A vehicle maker is fitting out body and battery lines in several plants. Its lines need an industrial robot arm with six axes that lifts complete battery packs, underbodies and large castings between stations. Today these loads hang on hoists that two people steer by hand. The arms are bought on one framework order of 200 a year, and every plant must be able to install and service them with its own fitters.

The arm stands on the floor inside a fenced cell, with stations anywhere around it. Its drives' electronics and safety circuits sit in a cabinet outside the fence, which is a separate lot; the arm connects to it by cable. The halls are dusty, and are washed down now and then. Grippers already exist and fit a standard tool face. Arms are moved between cells with the plants' three-tonne lifting gear, and bolt to steel floor plates, which are drilled to suit the arm. A failed cable or motor must be replaceable without taking the arm apart.

| Need | Target or limit |
|---|---|
| Payload | 500 kg, its centre up to 200 mm ahead of the tool face and 150 mm to the side |
| Reach, vertical axis to wrist centre | 2800 mm |
| Turning about the vertical | full circle, no blind sector |
| Speed, turning on the foot | 80°/s |
| Speed, each main arm swing | 100°/s |
| Speed, tool roll | 150°/s |
| Repeatability | ±0.2 mm |
| Mass of the arm | at most 2900 kg |
| Foot on the floor plate | within 1000 x 1000 mm |
| Tool face | ISO 9409-1, 200 mm hole circle |
| Supply | 400 V three-phase, through the cabinet |
| Protection | IP54 |

# The design

**Half a tonne, nearly three metres out**

The payload weighs 4.9 kN. Its centre may lie 200 mm off the tool face, and I place that face 315 mm ahead of the wrist centre, so the wrist sees the load 515 mm out. With 150 mm of side offset the distance is 536 mm, and the tilt axis must hold 4.9 x 0.536 = 2.6 kN m. The roll axis holds 4.9 x 0.15 = 0.74 kN m.

I split the reach into a shoulder 370 mm ahead of the vertical axis, a lower arm of 1190, and a forearm whose wrist lies 1230 ahead of the elbow and 275 above it. Laid in one line these give 370 + 1190 + 1260 = 2820 mm, 20 more than the brief asks, because the elbow never quite straightens.

**Where the elbow's drive goes**

The obvious layout puts the elbow's drive at the elbow. The shoulder then carries the whole moment of the load: 4.9 x 2.95 = 14.5 kN m for the payload alone, plus all the ironwork and a 147 kg motor and reducer at the elbow. I put both drives on the shoulder line instead. The far one swings a crank 620 mm long, and a rod 1190 long carries its motion to an equal lever on the elbow housing. With this parallelogram the payload loads the lower arm's drive as if it hung at the elbow: 4.9 x 1.19 = 5.8 kN m.

The price is range. Near a straight arm, crank and rod approach a dead centre, so I keep the elbow between -64° and +68° and set rubber buffers half a degree beyond. At -64° the arm is still bent by 13°. With a lower arm of 1170 the wrist centre would then reach 2784 mm, 16 short, so I make lower arm and rod 20 mm longer. The 11 kN that hang at the elbow thereby put 0.2 kN m more on axis 2 and on reducer 1's bearings.

With the links' own weights I estimate 15.2 kN m on axis 2 and 11.5 on axis 3, against 8 that a reducer of sensible size bears continuously. Something must balance them. A counterweight on the crank's 620 mm radius needs 870 kg to give 5.3 kN m, and breaks the mass limit. A nitrogen cylinder pushing with 28 kN on about 190 mm gives the same and weighs 26 kg. A second one stands inside the lower arm for axis 2. They leave the drives an estimated 6.9 and 6.2 kN m.

**Six drives**

I take a fifth off each motor's torque for losses.

- Axes 2 and 3: 48 N m x 248 = 9.5 kN m, against reducers rated 8. At 100°/s the motors run at 4130 rpm, in field weakening.
- Axis 1: a pinion of 18 teeth on a wheel of 106, then 36 to 1, gives 212. At 80°/s that is 2830 rpm.
- Axis 4: 156 to 1, 3.5 kN m against 2.9 rated.
- Axis 5: gears of 28, 68 and 72 teeth and a reducer of 101 give 260, and 2.9 kN m.
- Axis 6: 123 to 1, 1.38 kN m against 1.225 rated.

All reducers are cycloidal units that bring their own main bearings. Axis 1 has the hardest case: the loaded arm tilts it with about 34 kN m at rest and an estimated 70 when both arms start or stop together. So that unit has two rows of taper rollers, rated 75: 70 puts 195 kN on each, which bears 400. An emergency stop's estimated 85 stays under the momentary 150. Eighteen M16 screws on a 275 mm circle hold each shoulder carrier. At only 100 kN each and a friction of 0.15 they hold 37 kN m, more than the drive's peak of 28.5.

**A full circle with a stop in it**

A fixed post 30 mm wide with a 25 mm buffer on each side, met by a 48 mm lug at about 320 mm radius, blocks some 23°. The brief allows no blind sector, so the stop is a dog that swings 18° either way between two buffers on the base. The lug pushes it aside and gains the missing angle in both directions.

**Cables through turning joints**

Axes 1 and 4 have hollow reducers with a cable tube in the middle. Five trunks, three of 19 mm and two of 23, fill 35% of axis 1's 78 mm bore, which leaves them room to twist. One 28 mm harness climbs through the lower arm, clamped in five cast eyes. It bends only in two free spans, one close to axis 2 and one close to the elbow's axis. The eyes are 60 mm wide, so the harness's straight plug, 56 mm across, passes. The harness and every motor lead have a keyed plug at both ends, so a failed one needs no rewiring.

**Links for 200 arms a year**

Base, turntable, lower arm, crank, rod, elbow housing, forearm and wrist body are ductile iron, sand-cast in packages of printed cores. These suit closed hollow shapes, such as the lower arm with its 19 mm walls, and need no draft and no core boxes. Welded plate would need many seams to close the same rooms, and stress relief before machining. The castings carry 3 mm of stock on faced bosses. Seats on one line are bored in one holding, because the bearings and the repeatability depend on it. Each carrier is centred by its pilot alone; a dowel in a radial slot only clocks it.

Pins are 42CrMo4, turned from heat-treated bar. The crank's journal is C45, hardened where its seal runs. Gears are 16MnCr5, hobbed and case-hardened. The shoulder domes and the gear cover are cast A356. The base's cover plates are laser-cut, and gaskets and grommets cut by water jet, which needs no tools. Elbow and rod turn on taper roller bearings in opposed pairs, with a shim behind each cone to set the preload.

**Assembly and service**

The arm grows from the floor up. Reducer 1, its wheel and the stop dog go onto the base, and the turntable is lowered over them. The crank is pushed into the lower arm's far foot, and both are hoisted between the drums. The shoulder reducers then enter from outside. The elbow housing hangs on two flanged pins; forearm and wrist are built on a bench. The balancers go in uncharged, are charged when the arm is complete, and must be bled before any of their pins is drawn. Every gear room has a grease inlet on one side of its reducer and outlets on the other.

**Against the brief**

- Payload: on paper axes 2, 3 and 6 hold it at rest: 0.74 kN m against 1.2 on axis 6, and an estimated 6.9 and 6.2 against 8 on axes 2 and 3 with full balancers. Axes 4 and 5 bear 2.9, which leaves 2.9 - 2.63 = 0.27 for the wrist's own weight. That weight's moment, and the load on axes 2 and 3 at 175 and 80 bar, where the balancers are charged again, have to be worked out. With the load 250 mm ahead, and not off to the side, the wrist has practically no margin left. The loaded arm in motion is to be tested.
- Reach: met, 2804 mm. At the elbow's -64° the lower arm's 1190 and the forearm's 1260 span 2434 mm, and the shoulder lies 370 ahead.
- Full circle: met, ±180°.
- Turning speed: met, 80°/s at 2830 rpm of the motor's 4500. Tool roll: met, 150°/s; at 0.74 kN m it takes 2.4 kW of the motor's 3.
- Arm swings: missed in the worst poses. The motors turn fast enough for 100°/s, but 7.5 kW holds that only where the balancers leave less than 3.4 kN m. At 6.2 to 6.9 it holds 50 to 55°/s continuously. Short moves on peak torque are to be tested. Before release, motors 2 and 3 must be changed for ones that give the reducers' full 8 kN m at 100°/s in every pose, since the balancers lose gas: 8 x 1.745 / 0.8 = 17.5 kW at 4130 rpm, for the 1.7 s of a full 170° swing. What this costs in drives, leads and mass has to be worked out.
- Repeatability: to be tested.
- Mass: met as drawn, 2559 kg of 2900; the larger motors may add 341.
- Lifting: 2559 kg is within the gear's three tonnes. The turntable has seats with eight M16 threads for fork pockets; pockets and screws have to be worked out before release.
- Foot: met, 850 mm square. Eight M24 anchors hold it: at 85 kN m the farthest two alone would take 85 / 0.8 / 2 = 53 kN each, and even class 8.8 bears 212. The connector box at the rear overhangs the foot, and its connectors reach 615 mm from the vertical axis.
- Tool face: met; 200 mm circle with eleven M16 and a pin hole.
- Supply: met, all motors are for 400 V.
- IP54: reducers, elbow and rod pivots and the base's boxes are sealed; to be tested.
- Changing cables and motors: met for the harness and the leads of motors 2 to 4, by their plugs. The leads of motors 5 and 6 lie in two loose turns inside the forearm, and motor 5 comes out only after its gear cover and idler. The trunks are fixed tails of their box and lie deep in the turntable, as does motor 1 with its leads. Changing all these on a complete arm is to be tested. Each brake sits in its motor, so the arm must be propped before a motor comes off, and without props the changing of motors is missed. For this, props must be added before release that hold every axis both ways, axes 2 and 3 against the full 15.2 and 11.5 kN m in case a balancer is empty. Where they grip the castings has to be worked out.

The model doesn't have these changes yet: motors 2 and 3 are still the 7.5 kW ones, and it has no props or fork pockets.

Weak spots remain. Each buffer takes 300 J, enough at jogging speed, while a full-speed overrun carries an estimated 2.6 to 8.6 kJ. The cabinet's safety board must therefore brake the axis first, and the buyer must be asked to put this into that lot. Axis 2 has a buffer only at its forward end; a rear one must be added before release. The balancers lose gas and need checking by gauge. The links can pinch and have no guards, so the fence is essential.

design.py (build123d, millimetres) builds the pieces and their assembly, and ends with product, the parts list, where each made piece names the folder of its shop programs. Its other words: bodies: what moves as one, the first standing still; joins: how the copies of a body hold; joints: a tree, each at 0 in the pose drawn; stops: copies that meet at the end of a range; loops: pins that close a linkage; couples: gears, screws, belts and cables; followers: pushed along until they touch; cables: drawn only; order: each copy with the way it comes from, and how far; show: about six seconds of the product at work; stands: false if it is held, hung or bolted down; mounted: what a wall, door or bench holds; pushed: stays until it is moved on; yearly: how many are made in a year; spec: the ratings, loads, sizes and flows of such a product; drives: what moves each axis; tools: tool points with their payload. Part 1 of 5:

FILE: design.py
"""Six-axis arm for 500 kg at 2800 mm, with a parallel rod to the elbow. It faces -x; its near side is -y."""

import math
from bisect import bisect
from functools import cache
from itertools import accumulate
from typing import NamedTuple

from build123d import *


# ---------------------------------------------------------------- axes
SHOULDER_AHEAD, SHOULDER_HIGH = 370, 1010  # axis 2 from axis 1 and from the floor
ARM_LENGTH = 1190  # axis 2 to the elbow, and the rod from eye to eye
FOREARM_RISE, FOREARM_LENGTH = 275, 1230  # elbow to axis 4, and along it to the wrist centre
FLANGE_AHEAD = 315  # wrist centre to the tool face
LEVER, LEVER_DROOP = 620, 4  # crank and elbow lever, and their angle below the forearm's line
LINK_Y = 170  # middle plane of crank, rod and lever
AXIS_2, AXIS_3, AXIS_5 = -20, -20, 20
ELBOW_STOPS = (-64.5, 68.5)  # axis 3 minus axis 2, where the elbow's two buffers touch
LEVER_END = (LEVER * math.cos(math.radians(LEVER_DROOP)), -LEVER * math.sin(math.radians(LEVER_DROOP)))

SHOULDER = Pos(-SHOULDER_AHEAD, 0, SHOULDER_HIGH)
ARM = SHOULDER * Rot(0, -AXIS_2, 0)
CRANK = SHOULDER * Rot(0, LEVER_DROOP - AXIS_3, 0)
ELBOW = ARM * Pos(0, 0, ARM_LENGTH) * Rot(0, AXIS_2 - AXIS_3, 0)
ROD = Pos((CRANK * Pos(LEVER, LINK_Y, 0)).position) * Rot(0, -AXIS_2, 0)
FOREARM = ELBOW * Pos(0, 0, FOREARM_RISE)
WRIST = FOREARM * Pos(-FOREARM_LENGTH, 0, 0) * Rot(0, -AXIS_5, 0)

# ---------------------------------------------------------------- machined features
STOCK = 3  # machining stock on castings
PITCH = {3: 0.5, 4: 0.7, 5: 0.8, 6: 1, 8: 1.25, 10: 1.5, 12: 1.75, 16: 2, 24: 3}  # metric coarse
TAP_DRILL = {3: 2.5, 4: 3.3, 5: 4.2, 6: 5, 8: 6.8, 10: 8.5, 12: 10.2, 16: 14, 24: 21}
CLEARANCE = {3: 3.4, 4: 4.5, 5: 5.5, 6: 6.6, 8: 9, 10: 11, 12: 13.5, 16: 17.5}
COUNTERBORE = {6: 11, 8: 15, 10: 18, 12: 20, 16: 26}
SLIP, PRESS = 0.03, 0.03  # what a pilot lies under its bore, and a pressed piece over it
PILOT_PLAY = 0.1  # what the seat of a bought reducer lies over its pilot
DRILL_POINT = 0.3  # length of a drill's point, in diameters
EDGE_BREAK, RIM_BEVEL = 0.5, 1  # on a cut edge that stays open; and what facing leaves of the bevel that is cast round a boss


class Seat(NamedTuple):
    """A round seat that opens along the z of its floor. The floor runs in to the diameter inner. Without a depth it is a faced boss."""
    name: str
    floor: Plane
    d: float
    depth: float = 0
    inner: float = 0
    lead: float = 0  # lead-in chamfer
    fit: bool = False  # H7


class Pad(NamedTuple):
    """A faced rectangle; with a depth, a recess with the corner radius r, whose floor is a ledge."""
    name: str
    floor: Plane
    w: float
    h: float
    depth: float = 0
    r: float = 0
    ledge: float = 0


class Slot(NamedTuple):
    """A blind slot with round ends, along the x of its floor."""
    name: str
    floor: Plane
    length: float
    width: float
    depth: float


class Holes(NamedTuple):
    """Holes into a face. A counterbore of the diameter sink has its floor on that face and is sunk high."""
    name: str
    face: Plane
    points: list
    d: float
    depth: float
    thread: float = 0
    thread_depth: float = 0
    sink: float = 0
    sunk: float = 0
    reamed: bool = False
    pitch: float = 0  # of a fine thread
    broken: float = 0  # depth of the countersink on a mouth that stays open


def tapped(name, face, points, size, depth, drilled=0, sink=0, sunk=0):
    return Holes(name, face, points, TAP_DRILL[size], drilled or depth + math.ceil(2.5 * PITCH[size]), size, depth, sink, sunk)


def passing(name, face, points, size, depth, sunk=0):
    return Holes(name, face, points, CLEARANCE[size], depth, sink=COUNTERBORE[size] if sunk else 0, sunk=sunk)


def grease_ports(face, points, depth, sunk=0):
    """The two outlets of a gear room, each for a DIN 908 plug M12 x 1.5 on its sealing ring."""
    return Holes("grease ports", face, points, 10.5, depth + 4, 12, depth, 20 if sunk else 0, sunk, pitch=1.5)


def grease_way(face, length):
    """A drilled way for grease, shut by a DIN 906 taper plug M12 x 1.5."""
    return Holes("grease way", face, [(0, 0)], 10.5, length, 12, 13, pitch=1.5)


def reamed(name, face, points, d, depth):
    return Holes(name, face, points, d, depth, reamed=True)


def broken(holes, size=EDGE_BREAK):
    return holes._replace(broken=size)


def far_mouths(holes, face):
    """Breaks the edges where through holes come out, in a face that looks the other way."""
    return broken(Holes(f"far ends of the {holes.name}", face, flipped(holes.points), holes.d, 2 * EDGE_BREAK))


def zero_hole(face):
    """At an axis's zero, a gauge with two pins enters this hole and its mate on the next link."""
    return broken(reamed("zero hole", face, [(0, 0)], 6, 10))


def circle(d, count, start=0, skip=0):
    """Places on a circle; those within skip degrees of its x are left out."""
    angles = [start + 360 * k / count for k in range(count)]
    return [(d / 2 * math.cos(math.radians(a)), d / 2 * math.sin(math.radians(a))) for a in angles if not skip or skip < a % 360 < 360 - skip]


def grid(u, v):
    return [(u, v), (-u, v), (-u, -v), (u, -v)]


def near(y, x=0, z=0):
    """A face that looks toward -y; its places are (x, z)."""
    return Plane((x, y, z), (1, 0, 0), (0, -1, 0))


def far(y, x=0, z=0):
    """A face that looks toward +y; its places are (x, -z)."""
    return Plane((x, y, z), (1, 0, 0), (0, 1, 0))


def rear(x, y=0, z=0):
    """A face that looks toward +x; its places are (y, z)."""
    return Plane((x, y, z), (0, 1, 0), (1, 0, 0))


def front(x, y=0, z=0):
    """A face that looks toward -x; its places are (y, -z)."""
    return Plane((x, y, z), (0, 1, 0), (-1, 0, 0))


def upper(z, frame=Location(), x=0, y=0):
    """A face that looks along the frame's z."""
    return Plane(frame * Pos(x, y, z))


def lower(z, frame=Location(), x=0, y=0):
    """A face that looks against the frame's z; its places are (x, -y)."""
    return Plane(frame * Pos(x, y, z) * Rot(180, 0, 0))


def flipped(points):
    return [(u, -v) for u, v in points]


def turned(*profile, at=Plane.XY):
    """A body of revolution about the z of at, from corners (r, z) or (r, z, fillet)."""
    with BuildPart() as body:
        with BuildSketch(Plane.XZ):
            add(outline(*profile))
        revolve(axis=Axis.Z)
    return body.part.moved(at.location)


def drum(at, d, length, edge=0):
    """A cylinder that stands on a plane, with its free edge rounded."""
    return turned((0, 0), (d / 2, 0), (d / 2, length, edge), (0, length), at=at)


class Round(NamedTuple):
    """A circle that an anticlockwise outline wraps."""
    u: float
    v: float
    r: float


class Cham(NamedTuple):
    """A chamfered corner."""
    u: float
    v: float
    size: float = 0.5


def outline(*stations):
    """A sketch through corners (u, v), (u, v, fillet) or Cham, and round Round circles."""
    radii = [s.r if isinstance(s, Round) else 0 for s in stations]
    runs = []
    for k, station in enumerate(stations):
        after = (k + 1) % len(stations)
        a, b = Vector(station[:2]), Vector(stations[after][:2])
        heading = math.atan2((b - a).Y, (b - a).X) + math.asin((radii[k] - radii[after]) / (b - a).length)
        out = Vector(math.sin(heading), -math.cos(heading))
        runs.append((a + out * radii[k], b + out * radii[after]))
    with BuildSketch() as sketch:
        with BuildLine():
            for k, (start, end) in enumerate(runs):
                Line(start, end)
                if radii[k]:
                    TangentArc(runs[k - 1][1], start, tangent=runs[k - 1][1] - runs[k - 1][0])
        make_face()
        corners = [s for s in stations if not isinstance(s, Round) and len(s) > 2 and s[2]]
        for corner in sorted(corners, key=lambda s: s[2]):
            finish = chamfer if isinstance(corner, Cham) else fillet
            finish(sketch.vertices().sort_by_distance(Vector(corner[:2]))[0], corner[2])
    return sketch.sketch


def rectangle(w, h, r=0, u=0, v=0):
    return outline(*[(u + du, v + dv, r) for du, dv in grid(w / 2, h / 2)])


def disc(d, u=0, v=0):
    with BuildSketch() as sketch:
        with Locations((u, v)):
            Circle(d / 2)
    return sketch.sketch


def prism(sketch, at, length, edge=0, foot=0):
    """A sketch raised from a plane; edge rounds its top edges, foot its bottom ones."""
    with BuildPart() as body:
        extrude(sketch, amount=length, dir=(0, 0, 1))
        if edge:
            fillet(body.edges().group_by(Axis.Z)[-1], edge)
        if foot:
            fillet(body.edges().group_by(Axis.Z)[0], foot)
    return body.part.moved(at.location)


def slab(sketch, y0, y1, edge=0, foot=0):
    """A side view (x, z) raised from y0 to y1; edge rounds it at y0, foot at y1."""
    return prism(sketch, near(y1), y1 - y0, edge, foot)


def faced_boss(sketch, face, length, foot=0):
    """A boss as it is cast, from a length behind its finished face. A bevel runs through its stock; foot rounds its back edges."""
    with BuildPart() as body:
        add(prism(sketch, Plane.XY, length + STOCK, 0, foot))
        chamfer(body.edges().group_by(Axis.Z)[-1], STOCK + RIM_BEVEL)
    return body.part.moved(face.offset(-length).location)


def cutters(feature):
    """What a machined feature takes away."""
    f = feature
    if isinstance(f, Seat):
        r, top = f.d / 2, f.depth or STOCK + 1
        mouth = [(r, top - f.lead), (r + f.lead, top)] if f.lead else [(r, top)]
        return [turned((0, 0), (r, 0), *mouth, (0, top), at=f.floor)]
    if isinstance(f, Pad):
        return [prism(rectangle(f.w, f.h, f.r), f.floor, f.depth or STOCK + 1)]
    if isinstance(f, Slot):
        with BuildSketch() as slot:
            SlotOverall(f.length, f.width)
        return [prism(slot.sketch, f.floor, f.depth + 1)]
    r = f.d / 2
    profile = [(0, -f.depth - DRILL_POINT * f.d), (r, -f.depth)]
    if f.thread:
        profile += [(r, -f.thread_depth)] * (f.thread_depth < f.depth) + [(f.thread / 2, -f.thread_depth)]
        r = f.thread / 2
    mouth = [(r, -f.broken), (r + f.broken, 0)] if f.broken else [(r, 0)]
    profile += [*mouth, (f.sink / 2, 0), (f.sink / 2, f.sunk), (0, f.sunk)] if f.sink else [*mouth, (0, 0)]
    hole = turned(*profile)
    return [hole.moved(f.face.location * Pos(u, v)) for u, v in f.points]


def machined(blank, *features):
    """A blank with its seats, faces and holes."""
    with BuildPart() as piece:
        add(blank)
        for holes in (False, True):
            if tools := [tool for feature in features if isinstance(feature, Holes) == holes for tool in cutters(feature)]:
                add(tools, mode=Mode.SUBTRACT)
    return piece.part


# ---------------------------------------------------------------- lofted bodies
def section(x, y0, y1, z0, z1, n):
    """The outline across X at x; n says how full it is: 2 an ellipse, 6 nearly square."""
    y, half, mid, edges = (y0 + y1) / 2, (y1 - y0) / 2, (z0 + z1) / 2, []
    for high in (z1 - mid, z0 - mid):
        turns = [k * math.pi / 400 for k in range(401)]
        rise = [abs(math.sin(t)) ** (2 / n) if 0 < k < 400 else 0 for k, t in enumerate(turns)]
        fine = [Vector(x, y + half * math.copysign(abs(math.cos(t)) ** (2 / n), math.cos(t)), mid + high * r) for t, r in zip(turns, rise)]
        run = [0, *accumulate((b - a).length for a, b in zip(fine, fine[1:]))]
        spots = [(bisect(run, s := run[-1] * k / 12) - 1, s) for k in range(1, 12)]
        points = [fine[0], *(fine[i] + (fine[i + 1] - fine[i]) * ((s - run[i]) / (run[i + 1] - run[i])) for i, s in spots), fine[-1]]
        ways = [Vector(0, 0, math.copysign(run[-1] / 12, way * high)) for way in (1, -1)]
        edges.append(Edge.make_spline(points, ways, parameters=list(range(13)), scale=False))
    return Wire(edges)


def even(rows, count):
    """Rows at even steps, on curves that pass through the given ones and never overshoot them."""
    steps = [math.hypot(b[0] - a[0], max(abs(v - u) for u, v in zip(a[1:5], b[1:5]))) for a, b in zip(rows, rows[1:])]
    rates = [[(v - u) / h for u, v in zip(a, b)] for a, b, h in zip(rows, rows[1:], steps)]
    slopes = [rates[0], *([2 * p * q / (p + q) if p * q > 0 else 0 for p, q in zip(a, b)] for a, b in zip(rates, rates[1:])), rates[-1]]
    out = []
    for i in range(count):
        s, k = i * sum(steps) / (count - 1), 0
        while k < len(steps) - 1 and s > steps[k]:
            s, k = s - steps[k], k + 1
        t, h = s / steps[k], steps[k]
        out.append([(1 + 2 * t) * (1 - t) ** 2 * a + t * (1 - t) ** 2 * h * p + t * t * (3 - 2 * t) * b + t * t * (t - 1) * h * q for a, b, p, q in zip(rows[k], rows[k + 1], slopes[k], slopes[k + 1])])
    return out


def lofted(rows, count=24):
    """A smooth solid along X through rows (x, y0, y1, z0, z1, n)."""
    return Solid.make_loft([section(*row) for row in even(rows, count)])


# ---------------------------------------------------------------- bought drives: sizes
class Motor(NamedTuple):
    """An AC servo with brake and encoder. Its flange face is z = 0, its shaft points to -z, its sockets to +x."""
    frame: float
    flange: float
    length: float
    cap: float
    cap_length: float
    pilot: float
    circle: float
    screw: int
    shaft: float
    shaft_length: float
    shaft_screw: int
    power: tuple  # where the sockets' threads begin
    signal: tuple
    power_thread: float


LARGE = Motor(180, 18, 263, 112, 45, 114.3, 200, 12, 35, 60, 10, (100, 0, 212), (60, 0, 286), 40)  # axes 1, 2, 3
MEDIUM = Motor(180, 18, 200, 112, 40, 114.3, 200, 12, 35, 60, 10, (93, 0, 170), (60, 0, 220), 20)  # axis 4
SMALL = Motor(130, 14, 198, 92, 32, 110, 145, 8, 22, 45, 8, (68, 0, 170), (64, 0, 214), 20)  # axes 5, 6
PILOT_HEIGHT, SHAFT_COLLAR = 3, 5  # spigot and shaft shoulder, ahead of a motor's flange
SIGNAL_THREAD, HARNESS_THREAD, SOCKET_LENGTH = 14, 48, 10
PLUGS = {48: (56, 36, 40), 40: (46, 33, 40), 20: (26, 25, 34), 14: (20, 22, 30)}  # by thread: diameter, height and length of the barrel
ARM_HARNESS, BATTERY_LEAD, LARGE_LEAD, POWER_LEAD, SIGNAL_LEAD = 28, 6, 19, 11, 8
WRIST_TRUNK, SIGNAL_TRUNK = 23, 23  # the one holds the cores of three power leads, the other those of six encoder leads; motors 1 to 3 have a trunk each, as thick as their leads
KEYS = {35: (10, 8, 5, 3.3), 22: (6, 6, 3.5, 2.8)}  # DIN 6885 by shaft: width, height, depth in the shaft and in the hub
MOTOR_KEY = {35: 32, 22: 28}  # key lengths
KEY_END = 4  # from a key to its shaft's end


class Centre(NamedTuple):
    """The diameters round the middle of a hollow joint, from its cable tube outward."""
    way: float  # the tube's bore
    seal: tuple  # its bore is the tube
    tube_circle: float
    tube_flange: float
    bore: float  # of centre gear and case
    sleeve: float
    bearing: tuple  # its bore is the wheel's too
    wheel_circle: float
    gear: float
    puller_circle: float
    boss: float  # round the seal
    grease_circle: float


CENTRE_1 = Centre(78, (90, 110, 12), 118, 138, 96, 108, (120, 150, 16), 146, 166, 180, 170, 210)  # bearing 6824; the five trunks fill 35% of its tube
CENTRE_4 = Centre(58, (70, 90, 10), 98, 118, 76, 88, (100, 125, 13), 126, 146, 160, 130, 170)  # bearing 6820


class Hollow(NamedTuple):
    """A hollow cycloidal reducer. Its carrier's face is z = 0; wheel and motor lie above it, the motor toward +x."""
    case: float
    spigot: float
    case_circle: float
    case_screws: int
    carrier: float
    carrier_circle: float
    carrier_screw: int
    skip: float  # no carrier screws under the motor
    teeth: int  # of the wheel on its centre gear
    seat: float  # of its case's flange
    sink: float  # of the case screws' heads in that flange
    head_seat: float  # of the carrier screws' heads in the casting
    rows: tuple  # of its main bearings: from, to
    centre: Centre


# The loaded arm tilts axis 1 with 34 kN m at full reach, with 70 when axes 2 and 3 start or stop together, and with 85 in an emergency stop. So reducer 1 has taper rollers for main bearings:
# two rows of 62, 18 x 26, on a 420 circle at 35 degrees, each good for 400 kN running and 1000 at rest. They bear 360 apart, and take 195 kN each from 70 kN m.
REDUCER_1 = Hollow(540, 480, 510, 24, 424, 360, 16, 40, 106, -106, 13, 62, ((-113, -91), (-47, -25)), CENTRE_1)
REDUCER_4 = Hollow(384, 332, 358, 16, 320, 256, 12, 60, 78, -84, 0, 54, ((-80, -50),), CENTRE_4)
HOLLOW_RATIO = 36
CASE_FOOT, CASE_FLANGE = -124, 30
CARRIER_SEAT, CARRIER_WALL = 14, 58  # pilot depth, and the casting's wall over the carrier
CARRIER_SCREWS, CARRIER_THREAD = 18, 32
WHEEL_LOW, WHEEL_HIGH, WHEEL_ROOM = 8, 33, 37
WHEEL_PLAY, WHEEL_SCREWS, WHEEL_SINK = 0.04, 6, 9
CENTRE_BEARING_LOW = 35
CENTRE_BEARING_FLOAT = 0.5  # its inner ring is pressed on; its outer ring slides in its seat, this far off the floor
TUBE_FOOT, TUBE_FLANGE_THICK, TUBE_SCREWS = -150, 10, 4
SEAL_RISE, BOSS_RISE, TUBE_RISE = 3, 9, 11  # from the centre bearing up to the tube's seal, and from that seal to the tops of its boss and of the tube
MAIN_MODULE, PINION_TEETH, HOLLOW_MOTOR = 2.5, 18, 117  # the motor's face above the carrier's
PINION_ROOM, MOTOR_NECK, MOTOR_PAD = 60, 150, 26
DOWEL, DOWEL_LENGTH = 12, 24  # pressed into each carrier
DOWEL_SLOT = (DOWEL + 2, DOWEL + 0.05, DOWEL_LENGTH / 2 + 1)  # length, width and depth; it runs radially, so the pilot alone centres the link and the dowel only clocks it
O_RING, O_RING_GROOVE = 3, (2.5, 4)


class Cycloidal(NamedTuple):
    """A solid cycloidal reducer. Its output face is z = 0, its input lies toward +z."""
    carrier: float
    length: float
    spigot: float
    levels: tuple  # of its case: start, flange from, flange to, end
    case: float
    case_circle: float
    case_screws: int
    case_screw: int
    carrier_circle: float
    carrier_screws: int
    carrier_screw: int
    head_seat: float  # of the screws that pass through its carrier
    o_ring: float
    dowel_circle: float
    bores: tuple  # circle and diameter of the three that let grease through its carrier


SHOULDER_REDUCER = Cycloidal(325, 150, 365, (40, 95, 130, 140), 420, 393, 24, 12, 275, 18, 16, 132, 72, 275, (150, 40))
REDUCER_5 = Cycloidal(188, 118, 222, (50, 87, 105, 105), 254, 238, 24, 8, 150, 14, 12, 100, 76, 150, (76, 10))
REDUCER_6 = Cycloidal(150, 74, 176, (-6, -6, 22, 68), 226, 203, 12, 10, 98, 12, 12, 0, 36, 70, (130, 10))  # twelve M12, at 55 kN and a friction of 0.15, hold the tool flange against 4850 N m
SHOULDER_RATIO, RATIO_5, RATIO_6 = 248, 101, 41
MOUNT_O_RING = 135  # seals a shoulder reducer to its motor mount
INPUT_SHAFT, INPUT_COLLAR = 35, 45
CASE_6_SINK = 11  # reducer 6's case screws are sunk in its front
GREASE_6_Z, GREASE_6_GROOVE = 8, (9, 10)  # its inlet, just behind its output seal, and the depth and width of the groove that this feeds
REDUCER_6_GREASE = grease_way(rear(REDUCER_6.case / 2, 0, GREASE_6_Z), (REDUCER_6.case - REDUCER_6.carrier) / 2 + 1)  # on the far side; new grease passes from here to the wrist body's plugs
OUTPUT_Y, SHOULDER_MOTOR = 225, 197  # both shoulder reducers' output faces, and from there to the motors' faces
SIDES = {2: SHOULDER * near(-OUTPUT_Y).location, 3: SHOULDER * far(OUTPUT_Y).location}

MOTOR_1_ANGLE = 60  # motor 1 stands this far round from the rear, toward the near side
JOINT_1 = Pos(0, 0, 297) * Rot(0, 0, -MOTOR_1_ANGLE)
MOTOR_4_ANGLE = 7  # motor 4 lies this far above the near side
JOINT_4 = rear(-142).location * Rot(0, 0, 180 - MOTOR_4_ANGLE)  # in the forearm's frame
JOINT_5 = far(35, -FOREARM_LENGTH).location  # in the forearm's frame
JOINT_6 = rear(-275).location  # in the wrist's frame


def offset_of(reducer):
    """From a hollow reducer's axis to its motor's."""
    return MAIN_MODULE * (reducer.teeth + PINION_TEETH) / 2


def motor_screws(motor):
    return circle(motor.circle, 4, 45)


def carrier_screws(reducer):
    if isinstance(reducer, Hollow):
        return circle(reducer.carrier_circle, CARRIER_SCREWS, 180 / CARRIER_SCREWS, reducer.skip)
    return circle(reducer.carrier_circle, reducer.carrier_screws, 180 / reducer.carrier_screws)


def carrier_dowel(reducer):
    return [(-(reducer.carrier_circle if isinstance(reducer, Hollow) else reducer.dowel_circle) / 2, 0)]


def dowel_slot(reducer, face):
    return Slot("dowel slot", Plane(face.location * Pos(*carrier_dowel(reducer)[0], -DOWEL_SLOT[2])), *DOWEL_SLOT)


def case_screws(reducer):
    return circle(reducer.case_circle, reducer.case_screws, 180 / reducer.case_screws)


def tube_screws(centre):
    return circle(centre.tube_circle, TUBE_SCREWS, 45)


def wheel_screws(centre):
    return circle(centre.wheel_circle, WHEEL_SCREWS)


def seal_high(centre):
    """How far the top of a tube's seal lies over the carrier."""
    return CENTRE_BEARING_LOW + centre.bearing[2] + SEAL_RISE + centre.seal[2]


def case_side(reducer, joint, wall):
    """The seats of a hollow reducer's case and cable tube, in the casting below it."""
    return [
        Seat("case seat", upper(reducer.seat, joint), reducer.case + 5, wall, reducer.spigot - 2 * STOCK),
        Seat("case pilot", upper(CASE_FOOT - 3, joint), reducer.spigot + PILOT_PLAY, reducer.seat - CASE_FOOT + 3, reducer.spigot - 20, 1, True),
        Seat("tube seat", upper(TUBE_FOOT, joint), reducer.centre.tube_flange + 0.1, 4, reducer.centre.way, 0.5),
        tapped("case screws", upper(reducer.seat, joint), case_screws(reducer), 12, 29),
        tapped("tube screws", upper(TUBE_FOOT, joint), tube_screws(reducer.centre), 8, 13),
    ]


def carrier_side(reducer, joint, motor, clocking, sink, sunk):
    """The seats of a hollow reducer's carrier, bearing, seal and motor, in the casting above it."""
    bearing, seal, high = reducer.centre.bearing, reducer.centre.seal, seal_high(reducer.centre)
    bearing_high, at_motor = CENTRE_BEARING_LOW + bearing[2] + CENTRE_BEARING_FLOAT, joint * Pos(offset_of(reducer), 0) * Rot(0, 0, clocking)
    return [
        Seat("carrier seat", lower(0, joint), reducer.carrier + PILOT_PLAY, CARRIER_SEAT, wheel_room(reducer), 1, True),
        Seat("bearing seat", lower(bearing_high, joint), bearing[1] + 0.01, bearing_high - WHEEL_ROOM, bearing[1] - 15, 0.5, True),
        Seat("inner ring relief", lower(bearing_high + 2, joint), bearing[1] - 8, 2, seal[1] - 2 * STOCK),
        Seat("seal seat", lower(high, joint), seal[1], high - bearing_high - 2, reducer.centre.bore, 0.5, True),
        Pad("motor face", upper(HOLLOW_MOTOR, at_motor), motor.frame + 6, motor.frame + 6),
        Seat("motor pilot", upper(HOLLOW_MOTOR - 6, at_motor), motor.pilot, 6, MOTOR_NECK - 52, 0.5, True),
        passing("carrier screws", upper(reducer.head_seat, joint), carrier_screws(reducer), reducer.carrier_screw, reducer.head_seat + 1, sunk)._replace(sink=sink),
        dowel_slot(reducer, lower(0, joint)),
        tapped("motor screws", upper(HOLLOW_MOTOR, at_motor), motor_screws(motor), motor.screw, MOTOR_PAD + 4, MOTOR_PAD + 8),
        hollow_ports(reducer, joint),
    ]


def hollow_ports(reducer, joint):
    return grease_ports(upper(CARRIER_WALL - 1, joint), circle(reducer.centre.grease_circle, 3)[1:], CARRIER_WALL - WHEEL_ROOM + 3, 6)


def wheel_room(reducer):
    return MAIN_MODULE * (reducer.teeth + 2) + 8


def carrier_bosses(reducer, joint, motor, clocking):
    """What stands on the wall over a hollow reducer: the seal's boss, and the motor's pad on its neck."""
    at_motor = joint * Pos(offset_of(reducer), 0) * Rot(0, 0, clocking)
    return [drum(upper(CARRIER_WALL - 5, joint), reducer.centre.boss, seal_high(reducer.centre) + BOSS_RISE - CARRIER_WALL + 5, 4),
            drum(upper(WHEEL_ROOM + 5, at_motor), MOTOR_NECK, HOLLOW_MOTOR - WHEEL_ROOM - 15),
            faced_boss(rectangle(motor.frame, motor.frame, 12), upper(HOLLOW_MOTOR, at_motor), MOTOR_PAD, 4)]


def gear_rooms(reducer, joint):
    """The cored rooms of a hollow reducer's wheel, pinion and cable tube."""
    return [drum(upper(-CARRIER_SEAT - 1, joint), wheel_room(reducer), WHEEL_ROOM + CARRIER_SEAT + 1, 5),
            turned((0, -CARRIER_SEAT - 1), (PINION_ROOM / 2, -CARRIER_SEAT - 1), (PINION_ROOM / 2, WHEEL_ROOM - 2), (MOTOR_NECK / 2 - 26, CARRIER_WALL, 10), (MOTOR_NECK / 2 - 26, HOLLOW_MOTOR + 10),
                   (0, HOLLOW_MOTOR + 10), at=upper(0, joint, offset_of(reducer))),
            drum(upper(0, joint), reducer.centre.bore, seal_high(reducer.centre) + BOSS_RISE + 10)]


def output_side(reducer, joint, pilot, inner, thread):
    """The seat of a solid reducer's carrier, in the link that it drives."""
    return [
        Seat("carrier seat", upper(0, joint), reducer.carrier + PILOT_PLAY, pilot, inner, 1, True),
        tapped("carrier screws", upper(0, joint), carrier_screws(reducer), reducer.carrier_screw, thread),
        dowel_slot(reducer, upper(0, joint)),
    ]


# ---------------------------------------------------------------- base
FOOT, FOOT_THICK, FOOT_CORNER = 850, 35, 75
FOOT_PAD, FOOT_RELIEF = 250, 4  # it stands on four corner pads
ANCHORS, ANCHOR_D = grid(378, 226) + grid(226, 378), 28
FOOT_PINS, FOOT_PIN_D = grid(350, 350), 25
DOME_TOP = 222
DOME = [(380, FOOT_THICK - 1), (380, FOOT_THICK + 0.5), (358, FOOT_THICK + 0.5, 18), (340, 135, 220), (282, DOME_TOP, 8)]
REDUCER_BOSS = 272  # radius of the boss that hangs in the dome
DOME_ROOM = [(0, -10), (332, -10), (318, 118, 120), (296, 162, 8), (REDUCER_BOSS, 162, 8), (REDUCER_BOSS, 126, 12), (0, 126)]
REAR_BOX, REAR_CORNER, REAR_BOX_X, REAR_BOX_Z = (370, 190), 14, 570, 109  # width and height, corner radius, its face, its middle
SIDE_BOX, SIDE_BOX_Y, SIDE_BOX_AT = (250, 150), 400, (-62, 115)
BOX_WALL = 22
REAR_BEAD = (452, 8, 2)  # round the rear box: where it begins, width, height
REAR_SCREWS = grid(174, 84) + grid(58, 84)
SIDE_SCREWS = grid(114, 64) + grid(38, 64)
BOARD_Y, BOARD_SCREWS = 358, grid(55, 30)  # the side box's floor
TRUNK_WAY, TRUNK_WAY_AT, BATTERY_WAY, BATTERY_WAY_AT = (146, 68, 15), (326, 0, 74), 25, (23, 80)  # from the two boxes into the dome
EARTH_BOSS, EARTH_PAD, EARTH = 44, 24, rear(530, -146, 165)  # in the rear box; its raised pad is faced and left unpainted, and the lug lies on the bare iron in contact grease
GREASE_NOTCH = [Round(0, 194, 18), (52, 240), (-52, 240)]  # lets a grease gun reach the inlet under reducer 1
BASE_GREASE = grease_way(Plane(Pos(0, -287, 187) * Rot(65, 0, 0)), 68)  # new grease rises from here through the reducer, and leaves at the turntable's plugs
SEAT_DRAIN = Holes("seat drain", Plane(Rot(0, 0, 60) * rear(289, 0, JOINT_1.position.Z + REDUCER_1.seat + 6).location), [(0, 0)], 10, 20)  # between the two boxes
DRAIN_FLAT = 22  # cast into the dome's slope, so that the drill starts square
BUFFER, BUFFER_STUD = (50, 25), 25  # diameter and height, and its M10 stud; it gives half its height
DOG_X, DOG_SEAT, DOG_SWING = 470, 220, 18  # axis 1's stop dog swings between two buffers, so that the turntable reaches 180 degrees both ways
DOG_HUB, DOG_TIP, DOG_LENGTH = 28, 14, 158
DOG_SIDE, DOG_TAPER = [Round(0, 0, DOG_HUB), Round(-DOG_LENGTH, 0, DOG_TIP)], math.degrees(math.asin((DOG_HUB - DOG_TIP) / DOG_LENGTH))
DOG_RIB, DOG_RIB_THICK, DOG_BUFFER_AT = [(-54, -36), (54, -36), (36, 25, 8), (-36, 25, 8)], 32, (105, 231)  # round each buffer, which lies this far from the stud, and this high
DOG_RIBS = {way: Pos(DOG_X, 0) * Rot(0, 0, way * (DOG_TAPER - DOG_SWING)) * Pos(-DOG_BUFFER_AT[0], way * (DOG_HUB + BUFFER[1]), DOG_BUFFER_AT[1]) for way in (1, -1)}
DOG_BUFFERS = [rib * Rot(way * 90, 0, 0) for way, rib in DOG_RIBS.items()]
STUD, STUD_DEPTH = 25, 28  # the studs of the stop dog and of axis 5's idler
BASE_ZERO, TURNTABLE_ZERO = 204, 246  # heights of axis 1's zero holes
BASE_CLAMPS = grid(400, 110)[1:3] + grid(110, 400)[2:] + [(130, 400)]  # holes that hold it down for milling
BASE_CLAMP = broken(tapped("clamp holes", upper(FOOT_THICK), BASE_CLAMPS, 8, FOOT_THICK, FOOT_THICK + 2))
ANCHOR_HOLES, ANCHOR_SPOT, ANCHOR_SUNK = Holes("anchor holes", lower(0), flipped(ANCHORS), ANCHOR_D, FOOT_THICK + 1), 48, 2
BASE_CUTS = [
    BASE_CLAMP,
    *[Pad("foot pad", lower(0, x=x, y=y), FOOT_PAD + 10, FOOT_PAD + 10) for x, y in grid((FOOT - FOOT_PAD) / 2, (FOOT - FOOT_PAD) / 2)],
    *case_side(REDUCER_1, JOINT_1, DOME_TOP - JOINT_1.position.Z - REDUCER_1.seat),
    *[Seat("anchor spot face", upper(FOOT_THICK - ANCHOR_SUNK, x=x, y=y), ANCHOR_SPOT, ANCHOR_SUNK, ANCHOR_D, EDGE_BREAK) for x, y in ANCHORS],
    ANCHOR_HOLES, far_mouths(ANCHOR_HOLES, upper(FOOT_THICK - ANCHOR_SUNK)),
    broken(reamed("pin holes", upper(FOOT_THICK), FOOT_PINS, FOOT_PIN_D, FOOT_THICK + 3)),
    Pad("connector face", rear(REAR_BOX_X, 0, REAR_BOX_Z), REAR_BOX[0] + 8, REAR_BOX[1] + 8),
    Pad("battery face", far(SIDE_BOX_Y, *SIDE_BOX_AT), SIDE_BOX[0] + 8, SIDE_BOX[1] + 8),
    Seat("stud face", upper(DOG_SEAT, x=DOG_X), 54),
    reamed("stud bore", upper(DOG_SEAT, x=DOG_X), [(0, 0)], STUD, STUD_DEPTH + 3),
    *[tapped("buffer", lower(-DOG_RIB_THICK, seat), [(0, 0)], 10, DOG_RIB_THICK + 4, DOG_RIB_THICK + 8) for seat in DOG_BUFFERS],
    BASE_GREASE, SEAT_DRAIN, zero_hole(front(-338, 0, BASE_ZERO)),
    tapped("connector plate screws", rear(REAR_BOX_X, 0, REAR_BOX_Z), REAR_SCREWS, 6, 14),
    tapped("battery lid screws", far(SIDE_BOX_Y, *SIDE_BOX_AT), SIDE_SCREWS, 6, 14),
    Holes("battery lead", far(BOARD_Y, *BATTERY_WAY_AT), [(0, 0)], BATTERY_WAY, BOX_WALL + 6),
    Seat("earth face", EARTH, EARTH_PAD + 4),
    tapped("earth screw", EARTH, [(0, 0)], 6, 14),
    tapped("board stand-offs", far(BOARD_Y, *SIDE_BOX_AT), BOARD_SCREWS, 3, 8),
]


@cache
def base_casting():
    floor = JOINT_1.position.Z + TUBE_FOOT
    dome = turned((0, FOOT_THICK - 1), *DOME, (0, DOME_TOP))
    rear_room = prism(rectangle(REAR_BOX[0] - 2 * BOX_WALL, REAR_BOX[1] - 2 * BOX_WALL, 10), rear(200, 0, REAR_BOX_Z), REAR_BOX_X) - dome
    side_face, side_room = far(SIDE_BOX_Y, *SIDE_BOX_AT), rectangle(SIDE_BOX[0] - 2 * BOX_WALL, SIDE_BOX[1] - 2 * BOX_WALL, 10)
    stop_ribs = [rib * slab(outline(*DOG_RIB), *sorted((0, way * DOG_RIB_THICK)), 3, 3) for way, rib in DOG_RIBS.items()]
    with BuildPart() as base:
        add(prism(rectangle(FOOT, FOOT, FOOT_CORNER), upper(-STOCK), FOOT_THICK + STOCK, 4))
        with Locations((0, 0, FOOT_RELIEF - 10)):
            Box(FOOT - 2 * FOOT_PAD, FOOT + 20, 20, mode=Mode.SUBTRACT)
            Box(FOOT + 20, FOOT - 2 * FOOT_PAD, 20, mode=Mode.SUBTRACT)
        add(dome)
        add(faced_boss(rectangle(*REAR_BOX, REAR_CORNER), rear(REAR_BOX_X, 0, REAR_BOX_Z), REAR_BOX_X - 200))
        add(prism(rectangle(*(size + 2 * REAR_BEAD[2] for size in REAR_BOX), REAR_CORNER + REAR_BEAD[2]), rear(REAR_BEAD[0], 0, REAR_BOX_Z), REAR_BEAD[1]))
        add(faced_boss(rectangle(SIDE_BOX[0], SIDE_BOX[1] + 20, 8, 0, 10), side_face, SIDE_BOX_Y - 200) - prism(rectangle(SIDE_BOX[0] + 20, 40, 0, 0, SIDE_BOX[1] / 2 + 20), side_face, STOCK + 1))
        add([*stop_ribs, faced_boss(disc(50), upper(DOG_SEAT, x=DOG_X), 20)])
        add(slab(outline((-338, 130), (-260, 130), (-260, 220), (-338, 220, 8)), -24, 24, 4, 4))  # zero mark
        add(turned(*DOME_ROOM), mode=Mode.SUBTRACT)
        add(drum(upper(floor + 4), REDUCER_1.spigot - 20, 100), mode=Mode.SUBTRACT)
        add(drum(upper(100), CENTRE_1.way, 60), mode=Mode.SUBTRACT)
        add([rear_room, prism(rectangle(*TRUNK_WAY), rear(*TRUNK_WAY_AT).offset(-75), 150)], mode=Mode.SUBTRACT)
        add([prism(rectangle(EARTH_BOSS, EARTH_BOSS, 8, -5, 5), EARTH.offset(-60), 60 - STOCK), drum(EARTH.offset(-10), EARTH_PAD, 10 + STOCK)])
        add(drum(lower(DOG_SEAT - 25, x=DOG_X), 56, 25, 6))
        add([prism(side_room, far(BOARD_Y, *SIDE_BOX_AT), 100), prism(side_room, far(250, *SIDE_BOX_AT), BOARD_Y - BOX_WALL - 250, 8) - drum(Plane.XY, 2 * REDUCER_BOSS + 8, DOME_TOP)], mode=Mode.SUBTRACT)
        add(slab(outline(*GREASE_NOTCH), -360, -260) & drum(BASE_GREASE.face, 200, 100), mode=Mode.SUBTRACT)
        add(drum(SEAT_DRAIN.face, DRAIN_FLAT, 40), mode=Mode.SUBTRACT)
    return base.part


def make_base():
    return machined(base_casting(), *BASE_CUTS)


DOG_THICK, DOG_BLADE = 19.5, 16.5  # at its hub, and how much further down its blade reaches, to cover the buffers
DOG_BORE = Seat("pivot bore", upper(-1), STUD + 0.1, DOG_THICK + 1, 0, 0.5, True)
DOG_STEP = DOG_HUB + 4  # its blade begins this far from the stud, at a straight step


def make_stop_dog():
    with BuildPart() as dog:
        add(prism(outline(*DOG_SIDE), upper(-DOG_BLADE), DOG_BLADE + DOG_THICK))
        add(prism(rectangle(2 * DOG_STEP, 2 * DOG_STEP), lower(0), DOG_BLADE), mode=Mode.SUBTRACT)
    return machined(dog.part, DOG_BORE)


# ---------------------------------------------------------------- turntable
SKIRT_D, SKIRT_BORE, SKIRT_LOW = 526, 494, 230
RING_D, RING_LOW, RING_HIGH = 668, 335, 445
BOWL = [(0, 650, 650, 320, 415), (-68, 800, 670, 262, 700)]  # sections: middle x, length, width, corner, height
BOWL_ROOM = [(8, 580, 590, 280, 355), (-40, 686, 610, 255, 572), (-72, 756, 622, 238, 712)]
BOWL_REAR = [(40, 720), (270, 470, 80), (520, 470), (520, 720)]  # its rim falls toward the rear
BOWL_FRONT = [(-520, 646), (-392, 702), (-392, 720), (-520, 720)]  # and dips under the lower arm, which clears it with its buffer pressed right in
WINDOW = [(-152, 440, 28), (152, 440, 28), (108, 565, 50), (-108, 565, 50)]  # in the front wall, (y, z)
CHEEK_OUT, CHEEK_IN, CHEEK_WALL = 378, 270, 22
DRUMS = {2: (456, 232), 3: (504, 263)}  # diameter, inner face
DRUM_MARK, CAP_D = 4, 436  # how far each drum's zero lug stands out; the domes on the drums
CHEEK, CHEEK_ROOT = [(-300, 800), (-135, 580), (-105, 450), (150, 450), (150, 600, 30), (92, 686, 40), (-260, 838)], (-110, 620)
CHEEK_ROOM = [(-430, 810), (-112, 592, 30), (-90, 474, 15), (152, 474, 15), (152, 570, 15), (76, 666, 20), (-150, 765, 20), (-163, 950)]
SIDE_PLATE, SIDE_PLATE_Y = [(-88, 455, 10), (188, 455, 10), (188, 570, 40), (140, 632, 40), (-122, 652, 12)], 392
SIDE_HOLE, CABLE_HOLE = (44, 537, 68), (-303, 769, 68)  # x, z, diameter
FIN = [(-108, 690), (140, 610), (176, 705, 60), (135, 795, 200), (75, 882, 200), (10, 950, 30), (-60, 950, 30), (-108, 880, 30)]
FORK_Y, FORK_Z, FORK_BLOCKS, FORK_BLOCK = 385, 420, (-209, 167), (120, 58)  # fork-lift blocks
BUFFER_ANGLE, BUFFER_RADIUS, BUFFER_Y = 133.5, 268, -245  # of axis 2's buffer, forward from upright; the lower arm's lug meets it at 106 degrees
BUFFER_FACE = Plane(SHOULDER * Rot(0, -BUFFER_ANGLE, 0) * rear(-BUFFER[1], BUFFER_Y, BUFFER_RADIUS).location)
BUFFER_SEAT = [(corner.X, corner.Z, 6) for corner in (BUFFER_FACE.from_local_coords((0, v)) for v in (-48, 60))]
STOP_SEGMENT, TURNTABLE_LUG = (294, 292, 312), 48  # radius, from and to; the width of its lug
BALANCER_Y, BALANCER_PIVOT = 33, (450, 565)
LUG_D, LUG_FACE, LUG_GAP, LUG_BACK = 120, -25, (8, 58), 114
BALANCER_PIN, BALANCER_PIN_HEAD, BALANCER_PIN_END, HEAD_SEAT = 50, (82, 12), 78, -10  # its screw draws its end onto the floor of the second lug
BALANCER_PIN_CONE = 3  # its end is turned to a drill's point this far
ARM_BALANCER_Y, FORK_BACK = -90, 109  # axis 2's balancer stands between the lower arm's feet
ARM_BALANCER_FOOT = Pos(CABLE_HOLE[0], ARM_BALANCER_Y, CABLE_HOLE[1]) * Rot(0, 0, 180)  # in line with the holes in both cheeks, through which it is bored
DECK = [(-520, 650), (-274, 650, 12), (-274, 560), (-252, 560), (-252, 672), (-520, 672)]  # bridges the bowl's front, under that fork
BOX_1, BOX_1_SIZE, BOX_POST = Pos(-198, 0, 380), (130, 250, 50), 30  # distribution box, on two posts behind the window
SCREW_BOSS = 34  # lifts the head of each carrier screw off the bowl's floor
CLIP_PAD, CLIP_PAD_HOLES = (100, 26, 12), [(-30, 0), (30, 0)]  # seats for a user's cable clips
TURNTABLE_CLIP = Pos(45, 0, 672) * Rot(0, 18, 0)
SKIRT_PAD, SKIRT_PAD_FACE, SKIRT_PAD_HOLES = (36, 60), Plane(Rot(0, 0, -33) * rear(SKIRT_D / 2 + 12, 0, 268).location), [(0, -17), (0, 17)]
BOWL_PAD, BOWL_PAD_FACE = (70, 64), Plane(Pos(-378, 197, 612) * Rot(0, 0, -42) * Rot(0, -25, 0) * front(0).location)
TRANSPORT_SEAT, TRANSPORT_SEAT_Y = [(-402, 692, 8), (-345, 692), (-345, 745), (-402, 745, 8)], (236, 356)
HARNESS_EYE = (60, 78, 20)  # bore, outside and height of the cast eyes that hold the arm harness; its straight plug passes through them
TURNTABLE_EYE = Pos(-196, -148, 752) * Rot(0, -34, 0)  # behind the balancer's fork; it aims the harness at axis 2


def harness_eye(at):
    return drum(upper(-HARNESS_EYE[2] / 2, at), *HARNESS_EYE[1:], 3)


def harness_way(at, below=20, above=20):
    return drum(upper(-below, at), HARNESS_EYE[0], below + above)


def clip_pad(at):
    return prism(rectangle(*CLIP_PAD[:2], CLIP_PAD[1] / 2 - 0.5), at.offset(-10), CLIP_PAD[2] + 10, 3)


def box_screws(size):
    return [(0, way * (size[1] / 2 + 10)) for way in (-1, 1)]


def buffer_hole(face):
    return tapped("buffer", face, [(0, 0)], 10, BUFFER_STUD + 3)


def in_fork(fork, y):
    """A face in a fork of axis 2's balancer that looks toward the pin's head; y counts as in the forks of axis 3's."""
    return Plane(fork * near(y - BALANCER_Y).location)


def fork_bore(fork):
    floor = BALANCER_PIN_END - BALANCER_PIN_CONE
    return [reamed("balancer pin bore", in_fork(fork, HEAD_SEAT + 2), [(0, 0)], BALANCER_PIN, floor - HEAD_SEAT - 2),
            tapped("balancer pin screw", in_fork(fork, floor), [(0, 0)], 12, FORK_BACK - floor + 4, FORK_BACK - floor + 8)]


def balancer_seats(x, z):
    return [
        Seat("balancer pin head", near(HEAD_SEAT, x, z), BALANCER_PIN_HEAD[0] + 4, HEAD_SEAT - LUG_FACE, BALANCER_PIN - 2 * STOCK),
        Seat("balancer pin bore", near(BALANCER_PIN_END, x, z), BALANCER_PIN, BALANCER_PIN_END - HEAD_SEAT, 0, 1, True),
        tapped("balancer pin screw", near(BALANCER_PIN_END, x, z), [(0, 0)], 12, 29),
    ]


def drum_seats(side):
    r, joint, face = SHOULDER_REDUCER, SIDES[side], CHEEK_OUT - OUTPUT_Y - STOCK
    return [
        Seat("dome clearance", upper(face, joint), CAP_D + 8, STOCK, r.case - 5),
        Seat("case seat", upper(r.levels[1], joint), r.case + 5, face - r.levels[1], r.spigot - 2 * STOCK),
        Seat("case pilot", upper(r.levels[1] - 34, joint), r.spigot + PILOT_PLAY, 34, r.spigot + PILOT_PLAY, 1, True),
        tapped("case screws", upper(r.levels[1], joint), case_screws(r), r.case_screw, 31),
    ]


DRAIN_CIRCLE, DRAIN_ANGLES = 568, (-135, -40, -20, 30, 50, 125)  # they let out beside the skirt, clear of the reducer
TURNTABLE_DRAIN = Holes("drain holes", upper(BOWL_ROOM[0][4]), [circle(DRAIN_CIRCLE, 1, angle)[0] for angle in DRAIN_ANGLES], 8, BOWL_ROOM[0][4] - RING_LOW + 2)
FORK_FACES = [face(way * FORK_Y, x, FORK_Z) for face, way in ((near, -1), (far, 1)) for x in FORK_BLOCKS]
TURNTABLE_CUTS = [
    TURNTABLE_DRAIN, *[Pad("fork-lift face", face, FORK_BLOCK[0] + 10, FORK_BLOCK[1] + 10) for face in FORK_FACES],
    *carrier_side(REDUCER_1, JOINT_1, LARGE, MOTOR_1_ANGLE, SCREW_BOSS + 4, STOCK + 1), *drum_seats(2), *drum_seats(3), *balancer_seats(*BALANCER_PIVOT), *fork_bore(ARM_BALANCER_FOOT),
    *[broken(tapped("fork-lift screws", face, CLIP_PAD_HOLES, 16, 28)) for face in FORK_FACES],
    broken(tapped("clip screws", Plane(TURNTABLE_CLIP * near(-CHEEK_OUT + 4 - CLIP_PAD[2]).location), CLIP_PAD_HOLES, 8, 14)),
    broken(tapped("pad screws", SKIRT_PAD_FACE, SKIRT_PAD_HOLES, 8, 14)),
    Seat("pinion room", lower(WHEEL_ROOM - 5, JOINT_1, offset_of(REDUCER_1)), PINION_ROOM + 2 * STOCK, WHEEL_ROOM - 5, PINION_ROOM + 2 * STOCK),
    buffer_hole(BUFFER_FACE),
    tapped("distribution box", upper(0, BOX_1), box_screws(BOX_1_SIZE), 6, 14),
    zero_hole(front(-338, 0, TURNTABLE_ZERO)),
    *[zero_hole(front(-SHOULDER_AHEAD - d / 2 - DRUM_MARK, way * (inner + 16), SHOULDER_HIGH)) for (d, inner), way in zip(DRUMS.values(), (-1, 1))],
]


def bowl(sections):
    with BuildPart() as body:
        for x, length, width, corner, z in sections:
            with BuildSketch(Plane.XY.offset(z)):
                with Locations((x, 0)):
                    RectangleRounded(length, width, corner)
        loft(ruled=True)
    return body.part


def cheek(side):
    """One side of the turntable, drawn on the near side: drum, web, side plate and fork-lift blocks."""
    d, inner = DRUMS[side]
    axis = (-SHOULDER_AHEAD, SHOULDER_HIGH)
    with BuildSketch() as web:
        add(outline(Round(*axis, d / 2), CHEEK[1][:2], CHEEK_ROOT))
        add(outline(*CHEEK))
    with BuildPart() as body:
        add(slab(web.sketch, -CHEEK_OUT, -CHEEK_IN, 12))
        add(drum(far(-CHEEK_IN, *axis), d, CHEEK_IN - inner, 5))
        add(slab(rectangle(30, 50, 0, axis[0] - d / 2 - DRUM_MARK + 15, axis[1]), -inner - 32, -inner + 2))  # zero mark
        add(slab(outline(*SIDE_PLATE), -SIDE_PLATE_Y, -CHEEK_IN + 20, 6))
        for x, root in zip(FORK_BLOCKS, (-295, 60)):
            half, high = FORK_BLOCK[0] / 2, FORK_BLOCK[1]
            block = prism(outline((root, -150), (x - half, RIM_BEVEL - FORK_Y), (x + half, RIM_BEVEL - FORK_Y), (x + half, -150)), upper(FORK_Z - high / 2), high)
            add([block, faced_boss(rectangle(*FORK_BLOCK), near(-FORK_Y, x, FORK_Z), 10)])
    return body.part


def cheek_rooms(side):
    axis = (-SHOULDER_AHEAD, SHOULDER_HIGH)
    with BuildPart() as rooms:
        add(slab(outline(*CHEEK_ROOM), CHEEK_WALL - CHEEK_OUT, -CHEEK_IN + 60, 10))
        add(drum(near(0, *axis), DRUMS[side][0] + 2, 400), mode=Mode.SUBTRACT)
        for x, z, d in (SIDE_HOLE, CABLE_HOLE):
            add(drum(near(-CHEEK_IN + 60, x, z), d, 205))
    return rooms.part


def lugs(sketch):
    """The fork that takes a balancer's eye."""
    return [slab(sketch, LUG_FACE, LUG_GAP[0], 5), slab(sketch, LUG_GAP[1], LUG_BACK, 0, 8), drum(far(LUG_BACK - 1, *BALANCER_PIVOT), 50, 19, 6)]

@cache
def turntable_casting():
    carrier, floor = JOINT_1.position.Z, BOWL_ROOM[0][4]
    with BuildPart() as fork:
        lug = outline((-58, DECK[0][1] + 10 - CABLE_HOLE[1]), (90, DECK[0][1] + 10 - CABLE_HOLE[1]), Round(0, 0, LUG_D / 2 - 5))
        add([slab(lug, LUG_FACE - BALANCER_Y, LUG_GAP[0] - BALANCER_Y, 5), slab(lug, LUG_GAP[1] - BALANCER_Y, FORK_BACK - BALANCER_Y, 0, 5)])
        add(drum(in_fork(Location(), HEAD_SEAT + 2), BALANCER_PIN_HEAD[0] + 8, 30), mode=Mode.SUBTRACT)
    with BuildPart() as table:
        add(bowl(BOWL))
        add([slab(outline(*rim), -400, 400) for rim in (BOWL_REAR, BOWL_FRONT)], mode=Mode.SUBTRACT)
        add(turned((0, carrier - CARRIER_SEAT), (REDUCER_1.carrier / 2 + 14, carrier - CARRIER_SEAT), (REDUCER_1.carrier / 2 + 18, RING_LOW - 15, 6), (SKIRT_BORE / 2, RING_LOW - 15, 8), (SKIRT_BORE / 2, SKIRT_LOW),
                   (SKIRT_D / 2, SKIRT_LOW, 3), (SKIRT_D / 2, RING_LOW, 6), (RING_D / 2, RING_LOW, 8), (RING_D / 2, RING_HIGH, 6), (0, RING_HIGH)))
        add([cheek(2), mirror(cheek(3), Plane.XZ, mode=Mode.PRIVATE)])
        add(slab(outline(*BUFFER_SEAT, (-205, 560), (-190, 600), (-430, 830)), -294, BUFFER_Y + BUFFER[0] / 2 + 2, 5, 5))  # seat of axis 2's buffer
        add(slab(outline((-402, 690, 12), (-250, 690), (-250, 790), (-402, 790)), DRUMS[3][1] + 3, DRUMS[3][1] + 43, 8, 8))  # transport seat
        add([slab(outline(*TRANSPORT_SEAT), *TRANSPORT_SEAT_Y, 6, 6), drum(near(DRUMS[3][1] + 10, -389, 762), 48, 19, 4)])
        add([prism(rectangle(*SKIRT_PAD, 6), SKIRT_PAD_FACE.offset(-16), 16, 2), prism(rectangle(*BOWL_PAD, 10), BOWL_PAD_FACE.offset(-22), 22, 3)])
        add(TURNTABLE_CLIP * clip_pad(near(-CHEEK_OUT + 4)))
        add(bowl(BOWL_ROOM) - slab(outline(*DECK), -400, 400), mode=Mode.SUBTRACT)
        add([ARM_BALANCER_FOOT * fork.part, harness_eye(TURNTABLE_EYE), TURNTABLE_EYE * slab(rectangle(60, HARNESS_EYE[2] - 6, 0, -55), -14, 26)])
        add(harness_way(TURNTABLE_EYE), mode=Mode.SUBTRACT)
        add(prism(outline(*WINDOW), rear(-500), 300), mode=Mode.SUBTRACT)
        add(slab(outline(*FIN), -CHEEK_IN - 28, -CHEEK_IN - 4, 5, 5))
        add([cheek_rooms(2), mirror(cheek_rooms(3), Plane.XZ, mode=Mode.PRIVATE)], mode=Mode.SUBTRACT)
        add(lugs(outline((235, 345), (315, 345), Round(*BALANCER_PIVOT, LUG_D / 2), (235, 440))))
        add([drum(upper(CARRIER_WALL - 5, JOINT_1, x, y), SCREW_BOSS, REDUCER_1.head_seat + STOCK - CARRIER_WALL + 5) for x, y in carrier_screws(REDUCER_1)])
        add([drum(lower(0, BOX_1, x, y), BOX_POST, BOX_1.position.Z - floor + 5) for x, y in box_screws(BOX_1_SIZE)])
        add(carrier_bosses(REDUCER_1, JOINT_1, LARGE, MOTOR_1_ANGLE))
        with BuildSketch(Plane.XY.offset(STOP_SEGMENT[2])):  # stop segment of axis 1
            Circle(STOP_SEGMENT[0])
            Circle(SKIRT_D / 2 - 5, mode=Mode.SUBTRACT)
            Polygon((0, 0), (-400, 400), (-400, -190), align=None, mode=Mode.INTERSECT)
        extrude(amount=STOP_SEGMENT[1] - STOP_SEGMENT[2])
        add(slab(outline((-338, DOG_SEAT + 6, 5), (-255, DOG_SEAT + 6), (-255, 312), (-312, 312), (-338, 284, 8)), -TURNTABLE_LUG / 2, TURNTABLE_LUG / 2, 4, 4))  # its lug meets the stop dog, and is the zero mark
        for side, inner in ((2, DRUMS[2][1]), (3, DRUMS[3][1])):
            add(drum(upper(inner - OUTPUT_Y - 2, SIDES[side]), SHOULDER_REDUCER.spigot + 8, SHOULDER_REDUCER.levels[1] - 32 - inner + OUTPUT_Y), mode=Mode.SUBTRACT)
        add(gear_rooms(REDUCER_1, JOINT_1), mode=Mode.SUBTRACT)
    return table.part


def make_turntable():
    return machined(turntable_casting(), *TURNTABLE_CUTS)


# ---------------------------------------------------------------- lower arm
ARM_NEAR, ARM_WALL, ARM_EDGE = -212, 19, 14
HUB_ROOM = 220  # left free inside the seat of a shoulder reducer's carrier
ARM_SIDE = [Round(0, 0, 222), (268, 205, 200), (128, 590, 900), (100, 900, 900), Round(0, ARM_LENGTH, 122), (-288, 665, 420), (-286, 135, 200)]
ARM_FAR = [(70, -260), (70, 130, 500), (112, 440, 900), (222, 805, 700), (264, 1060, 500), (264, 1330)]  # its far side, (y, z); the lever's fork passes it
FEET_GAP, ARCH_TOP, ARCH_SLOPE = (-170, 0), 318, 28  # between its feet; the arch's crown over axis 2, and its rise toward the rear
FAR_FOOT = [Round(0, 0, 118), (150, 110, 120), (330, 290), (330, 500), (-330, 500), (-330, 158), (-206, 86, 25), (-163, 108, 20), (-111, 46, 12)]
FOOT_ROOM = [(-400, 225), (-236, 128, 60), (110, 128, 60), (230, 250), (400, 250)]  # how far down it is hollow
FORK_GAP, FORK_FLOOR, FORK_CURVE = (-140, 195), 745, 335
ELBOW_Y, ELBOW_HALF, ELBOW_BOSS = 27.5, 272.5, 232  # middle of the elbow's pivot, from there to the caps, the bosses round them
ARM_PIN_HOLE, FORK_CORE_HOLE = (0, 820, 106), (-15, 960, 100)  # x, z, diameter
ARM_BALANCER_HEAD, ARM_BALANCER_BOSS = Pos(ARM_PIN_HOLE[0], ARM_BALANCER_Y, ARM_PIN_HOLE[1]), 152  # the balancer's upper fork lies behind the round hole
EYE_POCKET = [Round(0, 0, 60), (-74, -80), (74, -80)]
BALANCER_SLOT, BALANCER_SLOT_WIDTH = [(-240, 150), (215, 150), (182, 340, 30), (148, 455), (-165, 455)], 108  # in the arch's crown
LEVER_ROOM, LEVER_ROOM_Y = [(20, 1000), (20, 900), (104, 660), (104, 530), (185, 320), (400, 320), (400, 1000)], (88, 166)  # a rebate for lever and crank
BELL_ROOM = [(170, -40), (238, -225), (238, -292), (208, -385), (154, -530), (138, -620)]  # (r, x): bevels the fork's front, so that the crank's buffer has 2 degrees to give before the forearm touches
BELL_AT_STOP = Plane(Pos(0, 0, ARM_LENGTH) * Rot(0, -ELBOW_STOPS[1] - 2, 0) * rear(0, 0, FOREARM_RISE).location)
ARM_EYES = [  # for the harness: in the arch's crown, on the front wall, where it passes ahead of the balancer, and in the fork's floor
    Pos(-90, -162, 250) * Rot(0, -28, 0) * Rot(6, 0, 0), Pos(-237, -135, 480) * Rot(-24, 0, 0), Pos(-125, 32, 736) * Rot(0, 12, 0) * Rot(-8, 0, 0)]
ARM_CLIPS = [(-20, 540), (15, 1005)]
ARM_STOP, ARM_STOP_HIGH = [(-112, 218), (-20, 244), (62, 240), (50, 262, 10), (-134, 262, 6)], 60
ARM_ZERO, ELBOW_MARK = (-243, -191, 0), (-30, ARM_LENGTH + 122)  # its zero hole, and the small lug over the near elbow cap
LEVER_BUFFER = Rot(0, 6, 0) * lower(BUFFER[1], x=495, y=61).location  # on the elbow's lever; it meets a pad behind the lower arm
LEVER_PAD = Plane(Pos(0, 0, ARM_LENGTH) * Rot(0, -ELBOW_STOPS[0], 0) * LEVER_BUFFER * Pos(0, 0, BUFFER[1]))
EAR_IN, EAR_OUT, EAR_ROUND, EAR_TIP = 82, 133, 112, (-200, 62)  # the elbow housing's ears
CRANK_BUFFER = upper(-15, x=360, y=LINK_Y)  # the elbow's forward buffer stands between the crank's plates
ARM_ANVIL = Rot(0, LEVER_DROOP - ELBOW_STOPS[1], 0) * CRANK_BUFFER.offset(BUFFER[1]).location  # it meets this lug on the lower arm's far side
ANVIL_SIDE, ANVIL_WIDTH = [(-92, 0), (28, 0, 3), (28, 40, 12), (-70, 130), (-92, 130)], 60
NEEDLE_BEARING, FOOT_SEAL, NEEDLE_Y, FAR_FOOT_Y = (150, 190, 40), (170, 190, 15), 14, 70  # NA4830 and its seal, in a blind bore
GREASE_BOSS = 28
FOOT_RIM = Rot(0, 15, 0) * Pos(FAR_FOOT[0].r, 0)  # behind the far foot, where the crank's fork never comes
NEEDLE_INLET = grease_way(Plane(FOOT_RIM * rear(0.5, NEEDLE_Y + NEEDLE_BEARING[2] / 2).location), 25)  # to the groove round the needle bearing's outer ring
NEEDLE_OUTLET = grease_way(Plane(FOOT_RIM * rear(3, 4).location), 44)  # from a sump in the bore's blind end, so that new grease passes through the needles
NEEDLE_SUMP, NEEDLE_SUMP_D = Plane(FOOT_RIM * far(0, -46).location), 22
# New grease passes between two screws into the near foot's hub room, then through reducer 2, and leaves at the motor mount's plugs.
ARM_GREASE = grease_way(Plane(Rot(0, 20, 0) * Pos(ARM_SIDE[0].r + 4, -185) * Rot(0, 0, 15) * rear(0).location), 125)


class Pivot(NamedTuple):
    """A flanged pin with a taper roller bearing and a seal. Its cap is z = 0, its journal points to -z."""
    lip: float
    cap: float
    sunk: float  # depth of the flange's seat
    circle: float
    screws: int
    screw: int
    shank: float
    shoulder: float
    bearing: tuple  # bore, outside, width
    seal: float  # width


ELBOW_PIVOT = Pivot(190, 170, 17, 168, 12, 10, 100, 124, (80, 140, 28.25), 12)  # 30216
ROD_PIVOT = Pivot(164, 148, 14, 146, 10, 8, 75, 45, (60, 95, 23), 6)  # 32012
FORK_HALF, FORK_SLOT, EYE_HALF = 70, 34, 31  # crank and lever forks, and the rod's eyes
ELBOW_CAPS = [near(ELBOW_Y - ELBOW_HALF), far(ELBOW_Y + ELBOW_HALF)]


def pivot_screws(pivot):
    return circle(pivot.circle, pivot.screws)


def pin_seats(pivot, cap, boss, through, thread):
    """Where a flanged pin sits in a cheek."""
    return [
        Seat("cap face", cap, boss + 6, 0, pivot.lip - 2 * STOCK),
        Seat("flange seat", cap.offset(-pivot.sunk), pivot.lip + 1, pivot.sunk, pivot.shank - 2 * STOCK, EDGE_BREAK),
        Seat("pin bore", cap.offset(-through - 1), pivot.shank, through + 1 - pivot.sunk, pivot.shank, 1, True),
        tapped("cap screws", cap.offset(-pivot.sunk), pivot_screws(pivot), pivot.screw, thread),
    ]


def bearing_seats(pivot, cap, boss):
    """Where that pin's bearing and seal sit in an eye."""
    _, outside, width = pivot.bearing
    mouth = cap.offset(pivot.seal - pivot.shoulder)
    return [
        Seat("eye face", mouth, boss + 6, 0, outside - 2 * STOCK),
        Seat("bearing seat", mouth.offset(-pivot.seal - width), outside - PRESS, pivot.seal + width, outside - 14, 1, True),
    ]


ARM_CLAMP = Holes("clamp holes", near(ARM_NEAR), circle(392, 6)[3:] + circle(392, 1), 8, 46)  # hold it down for milling
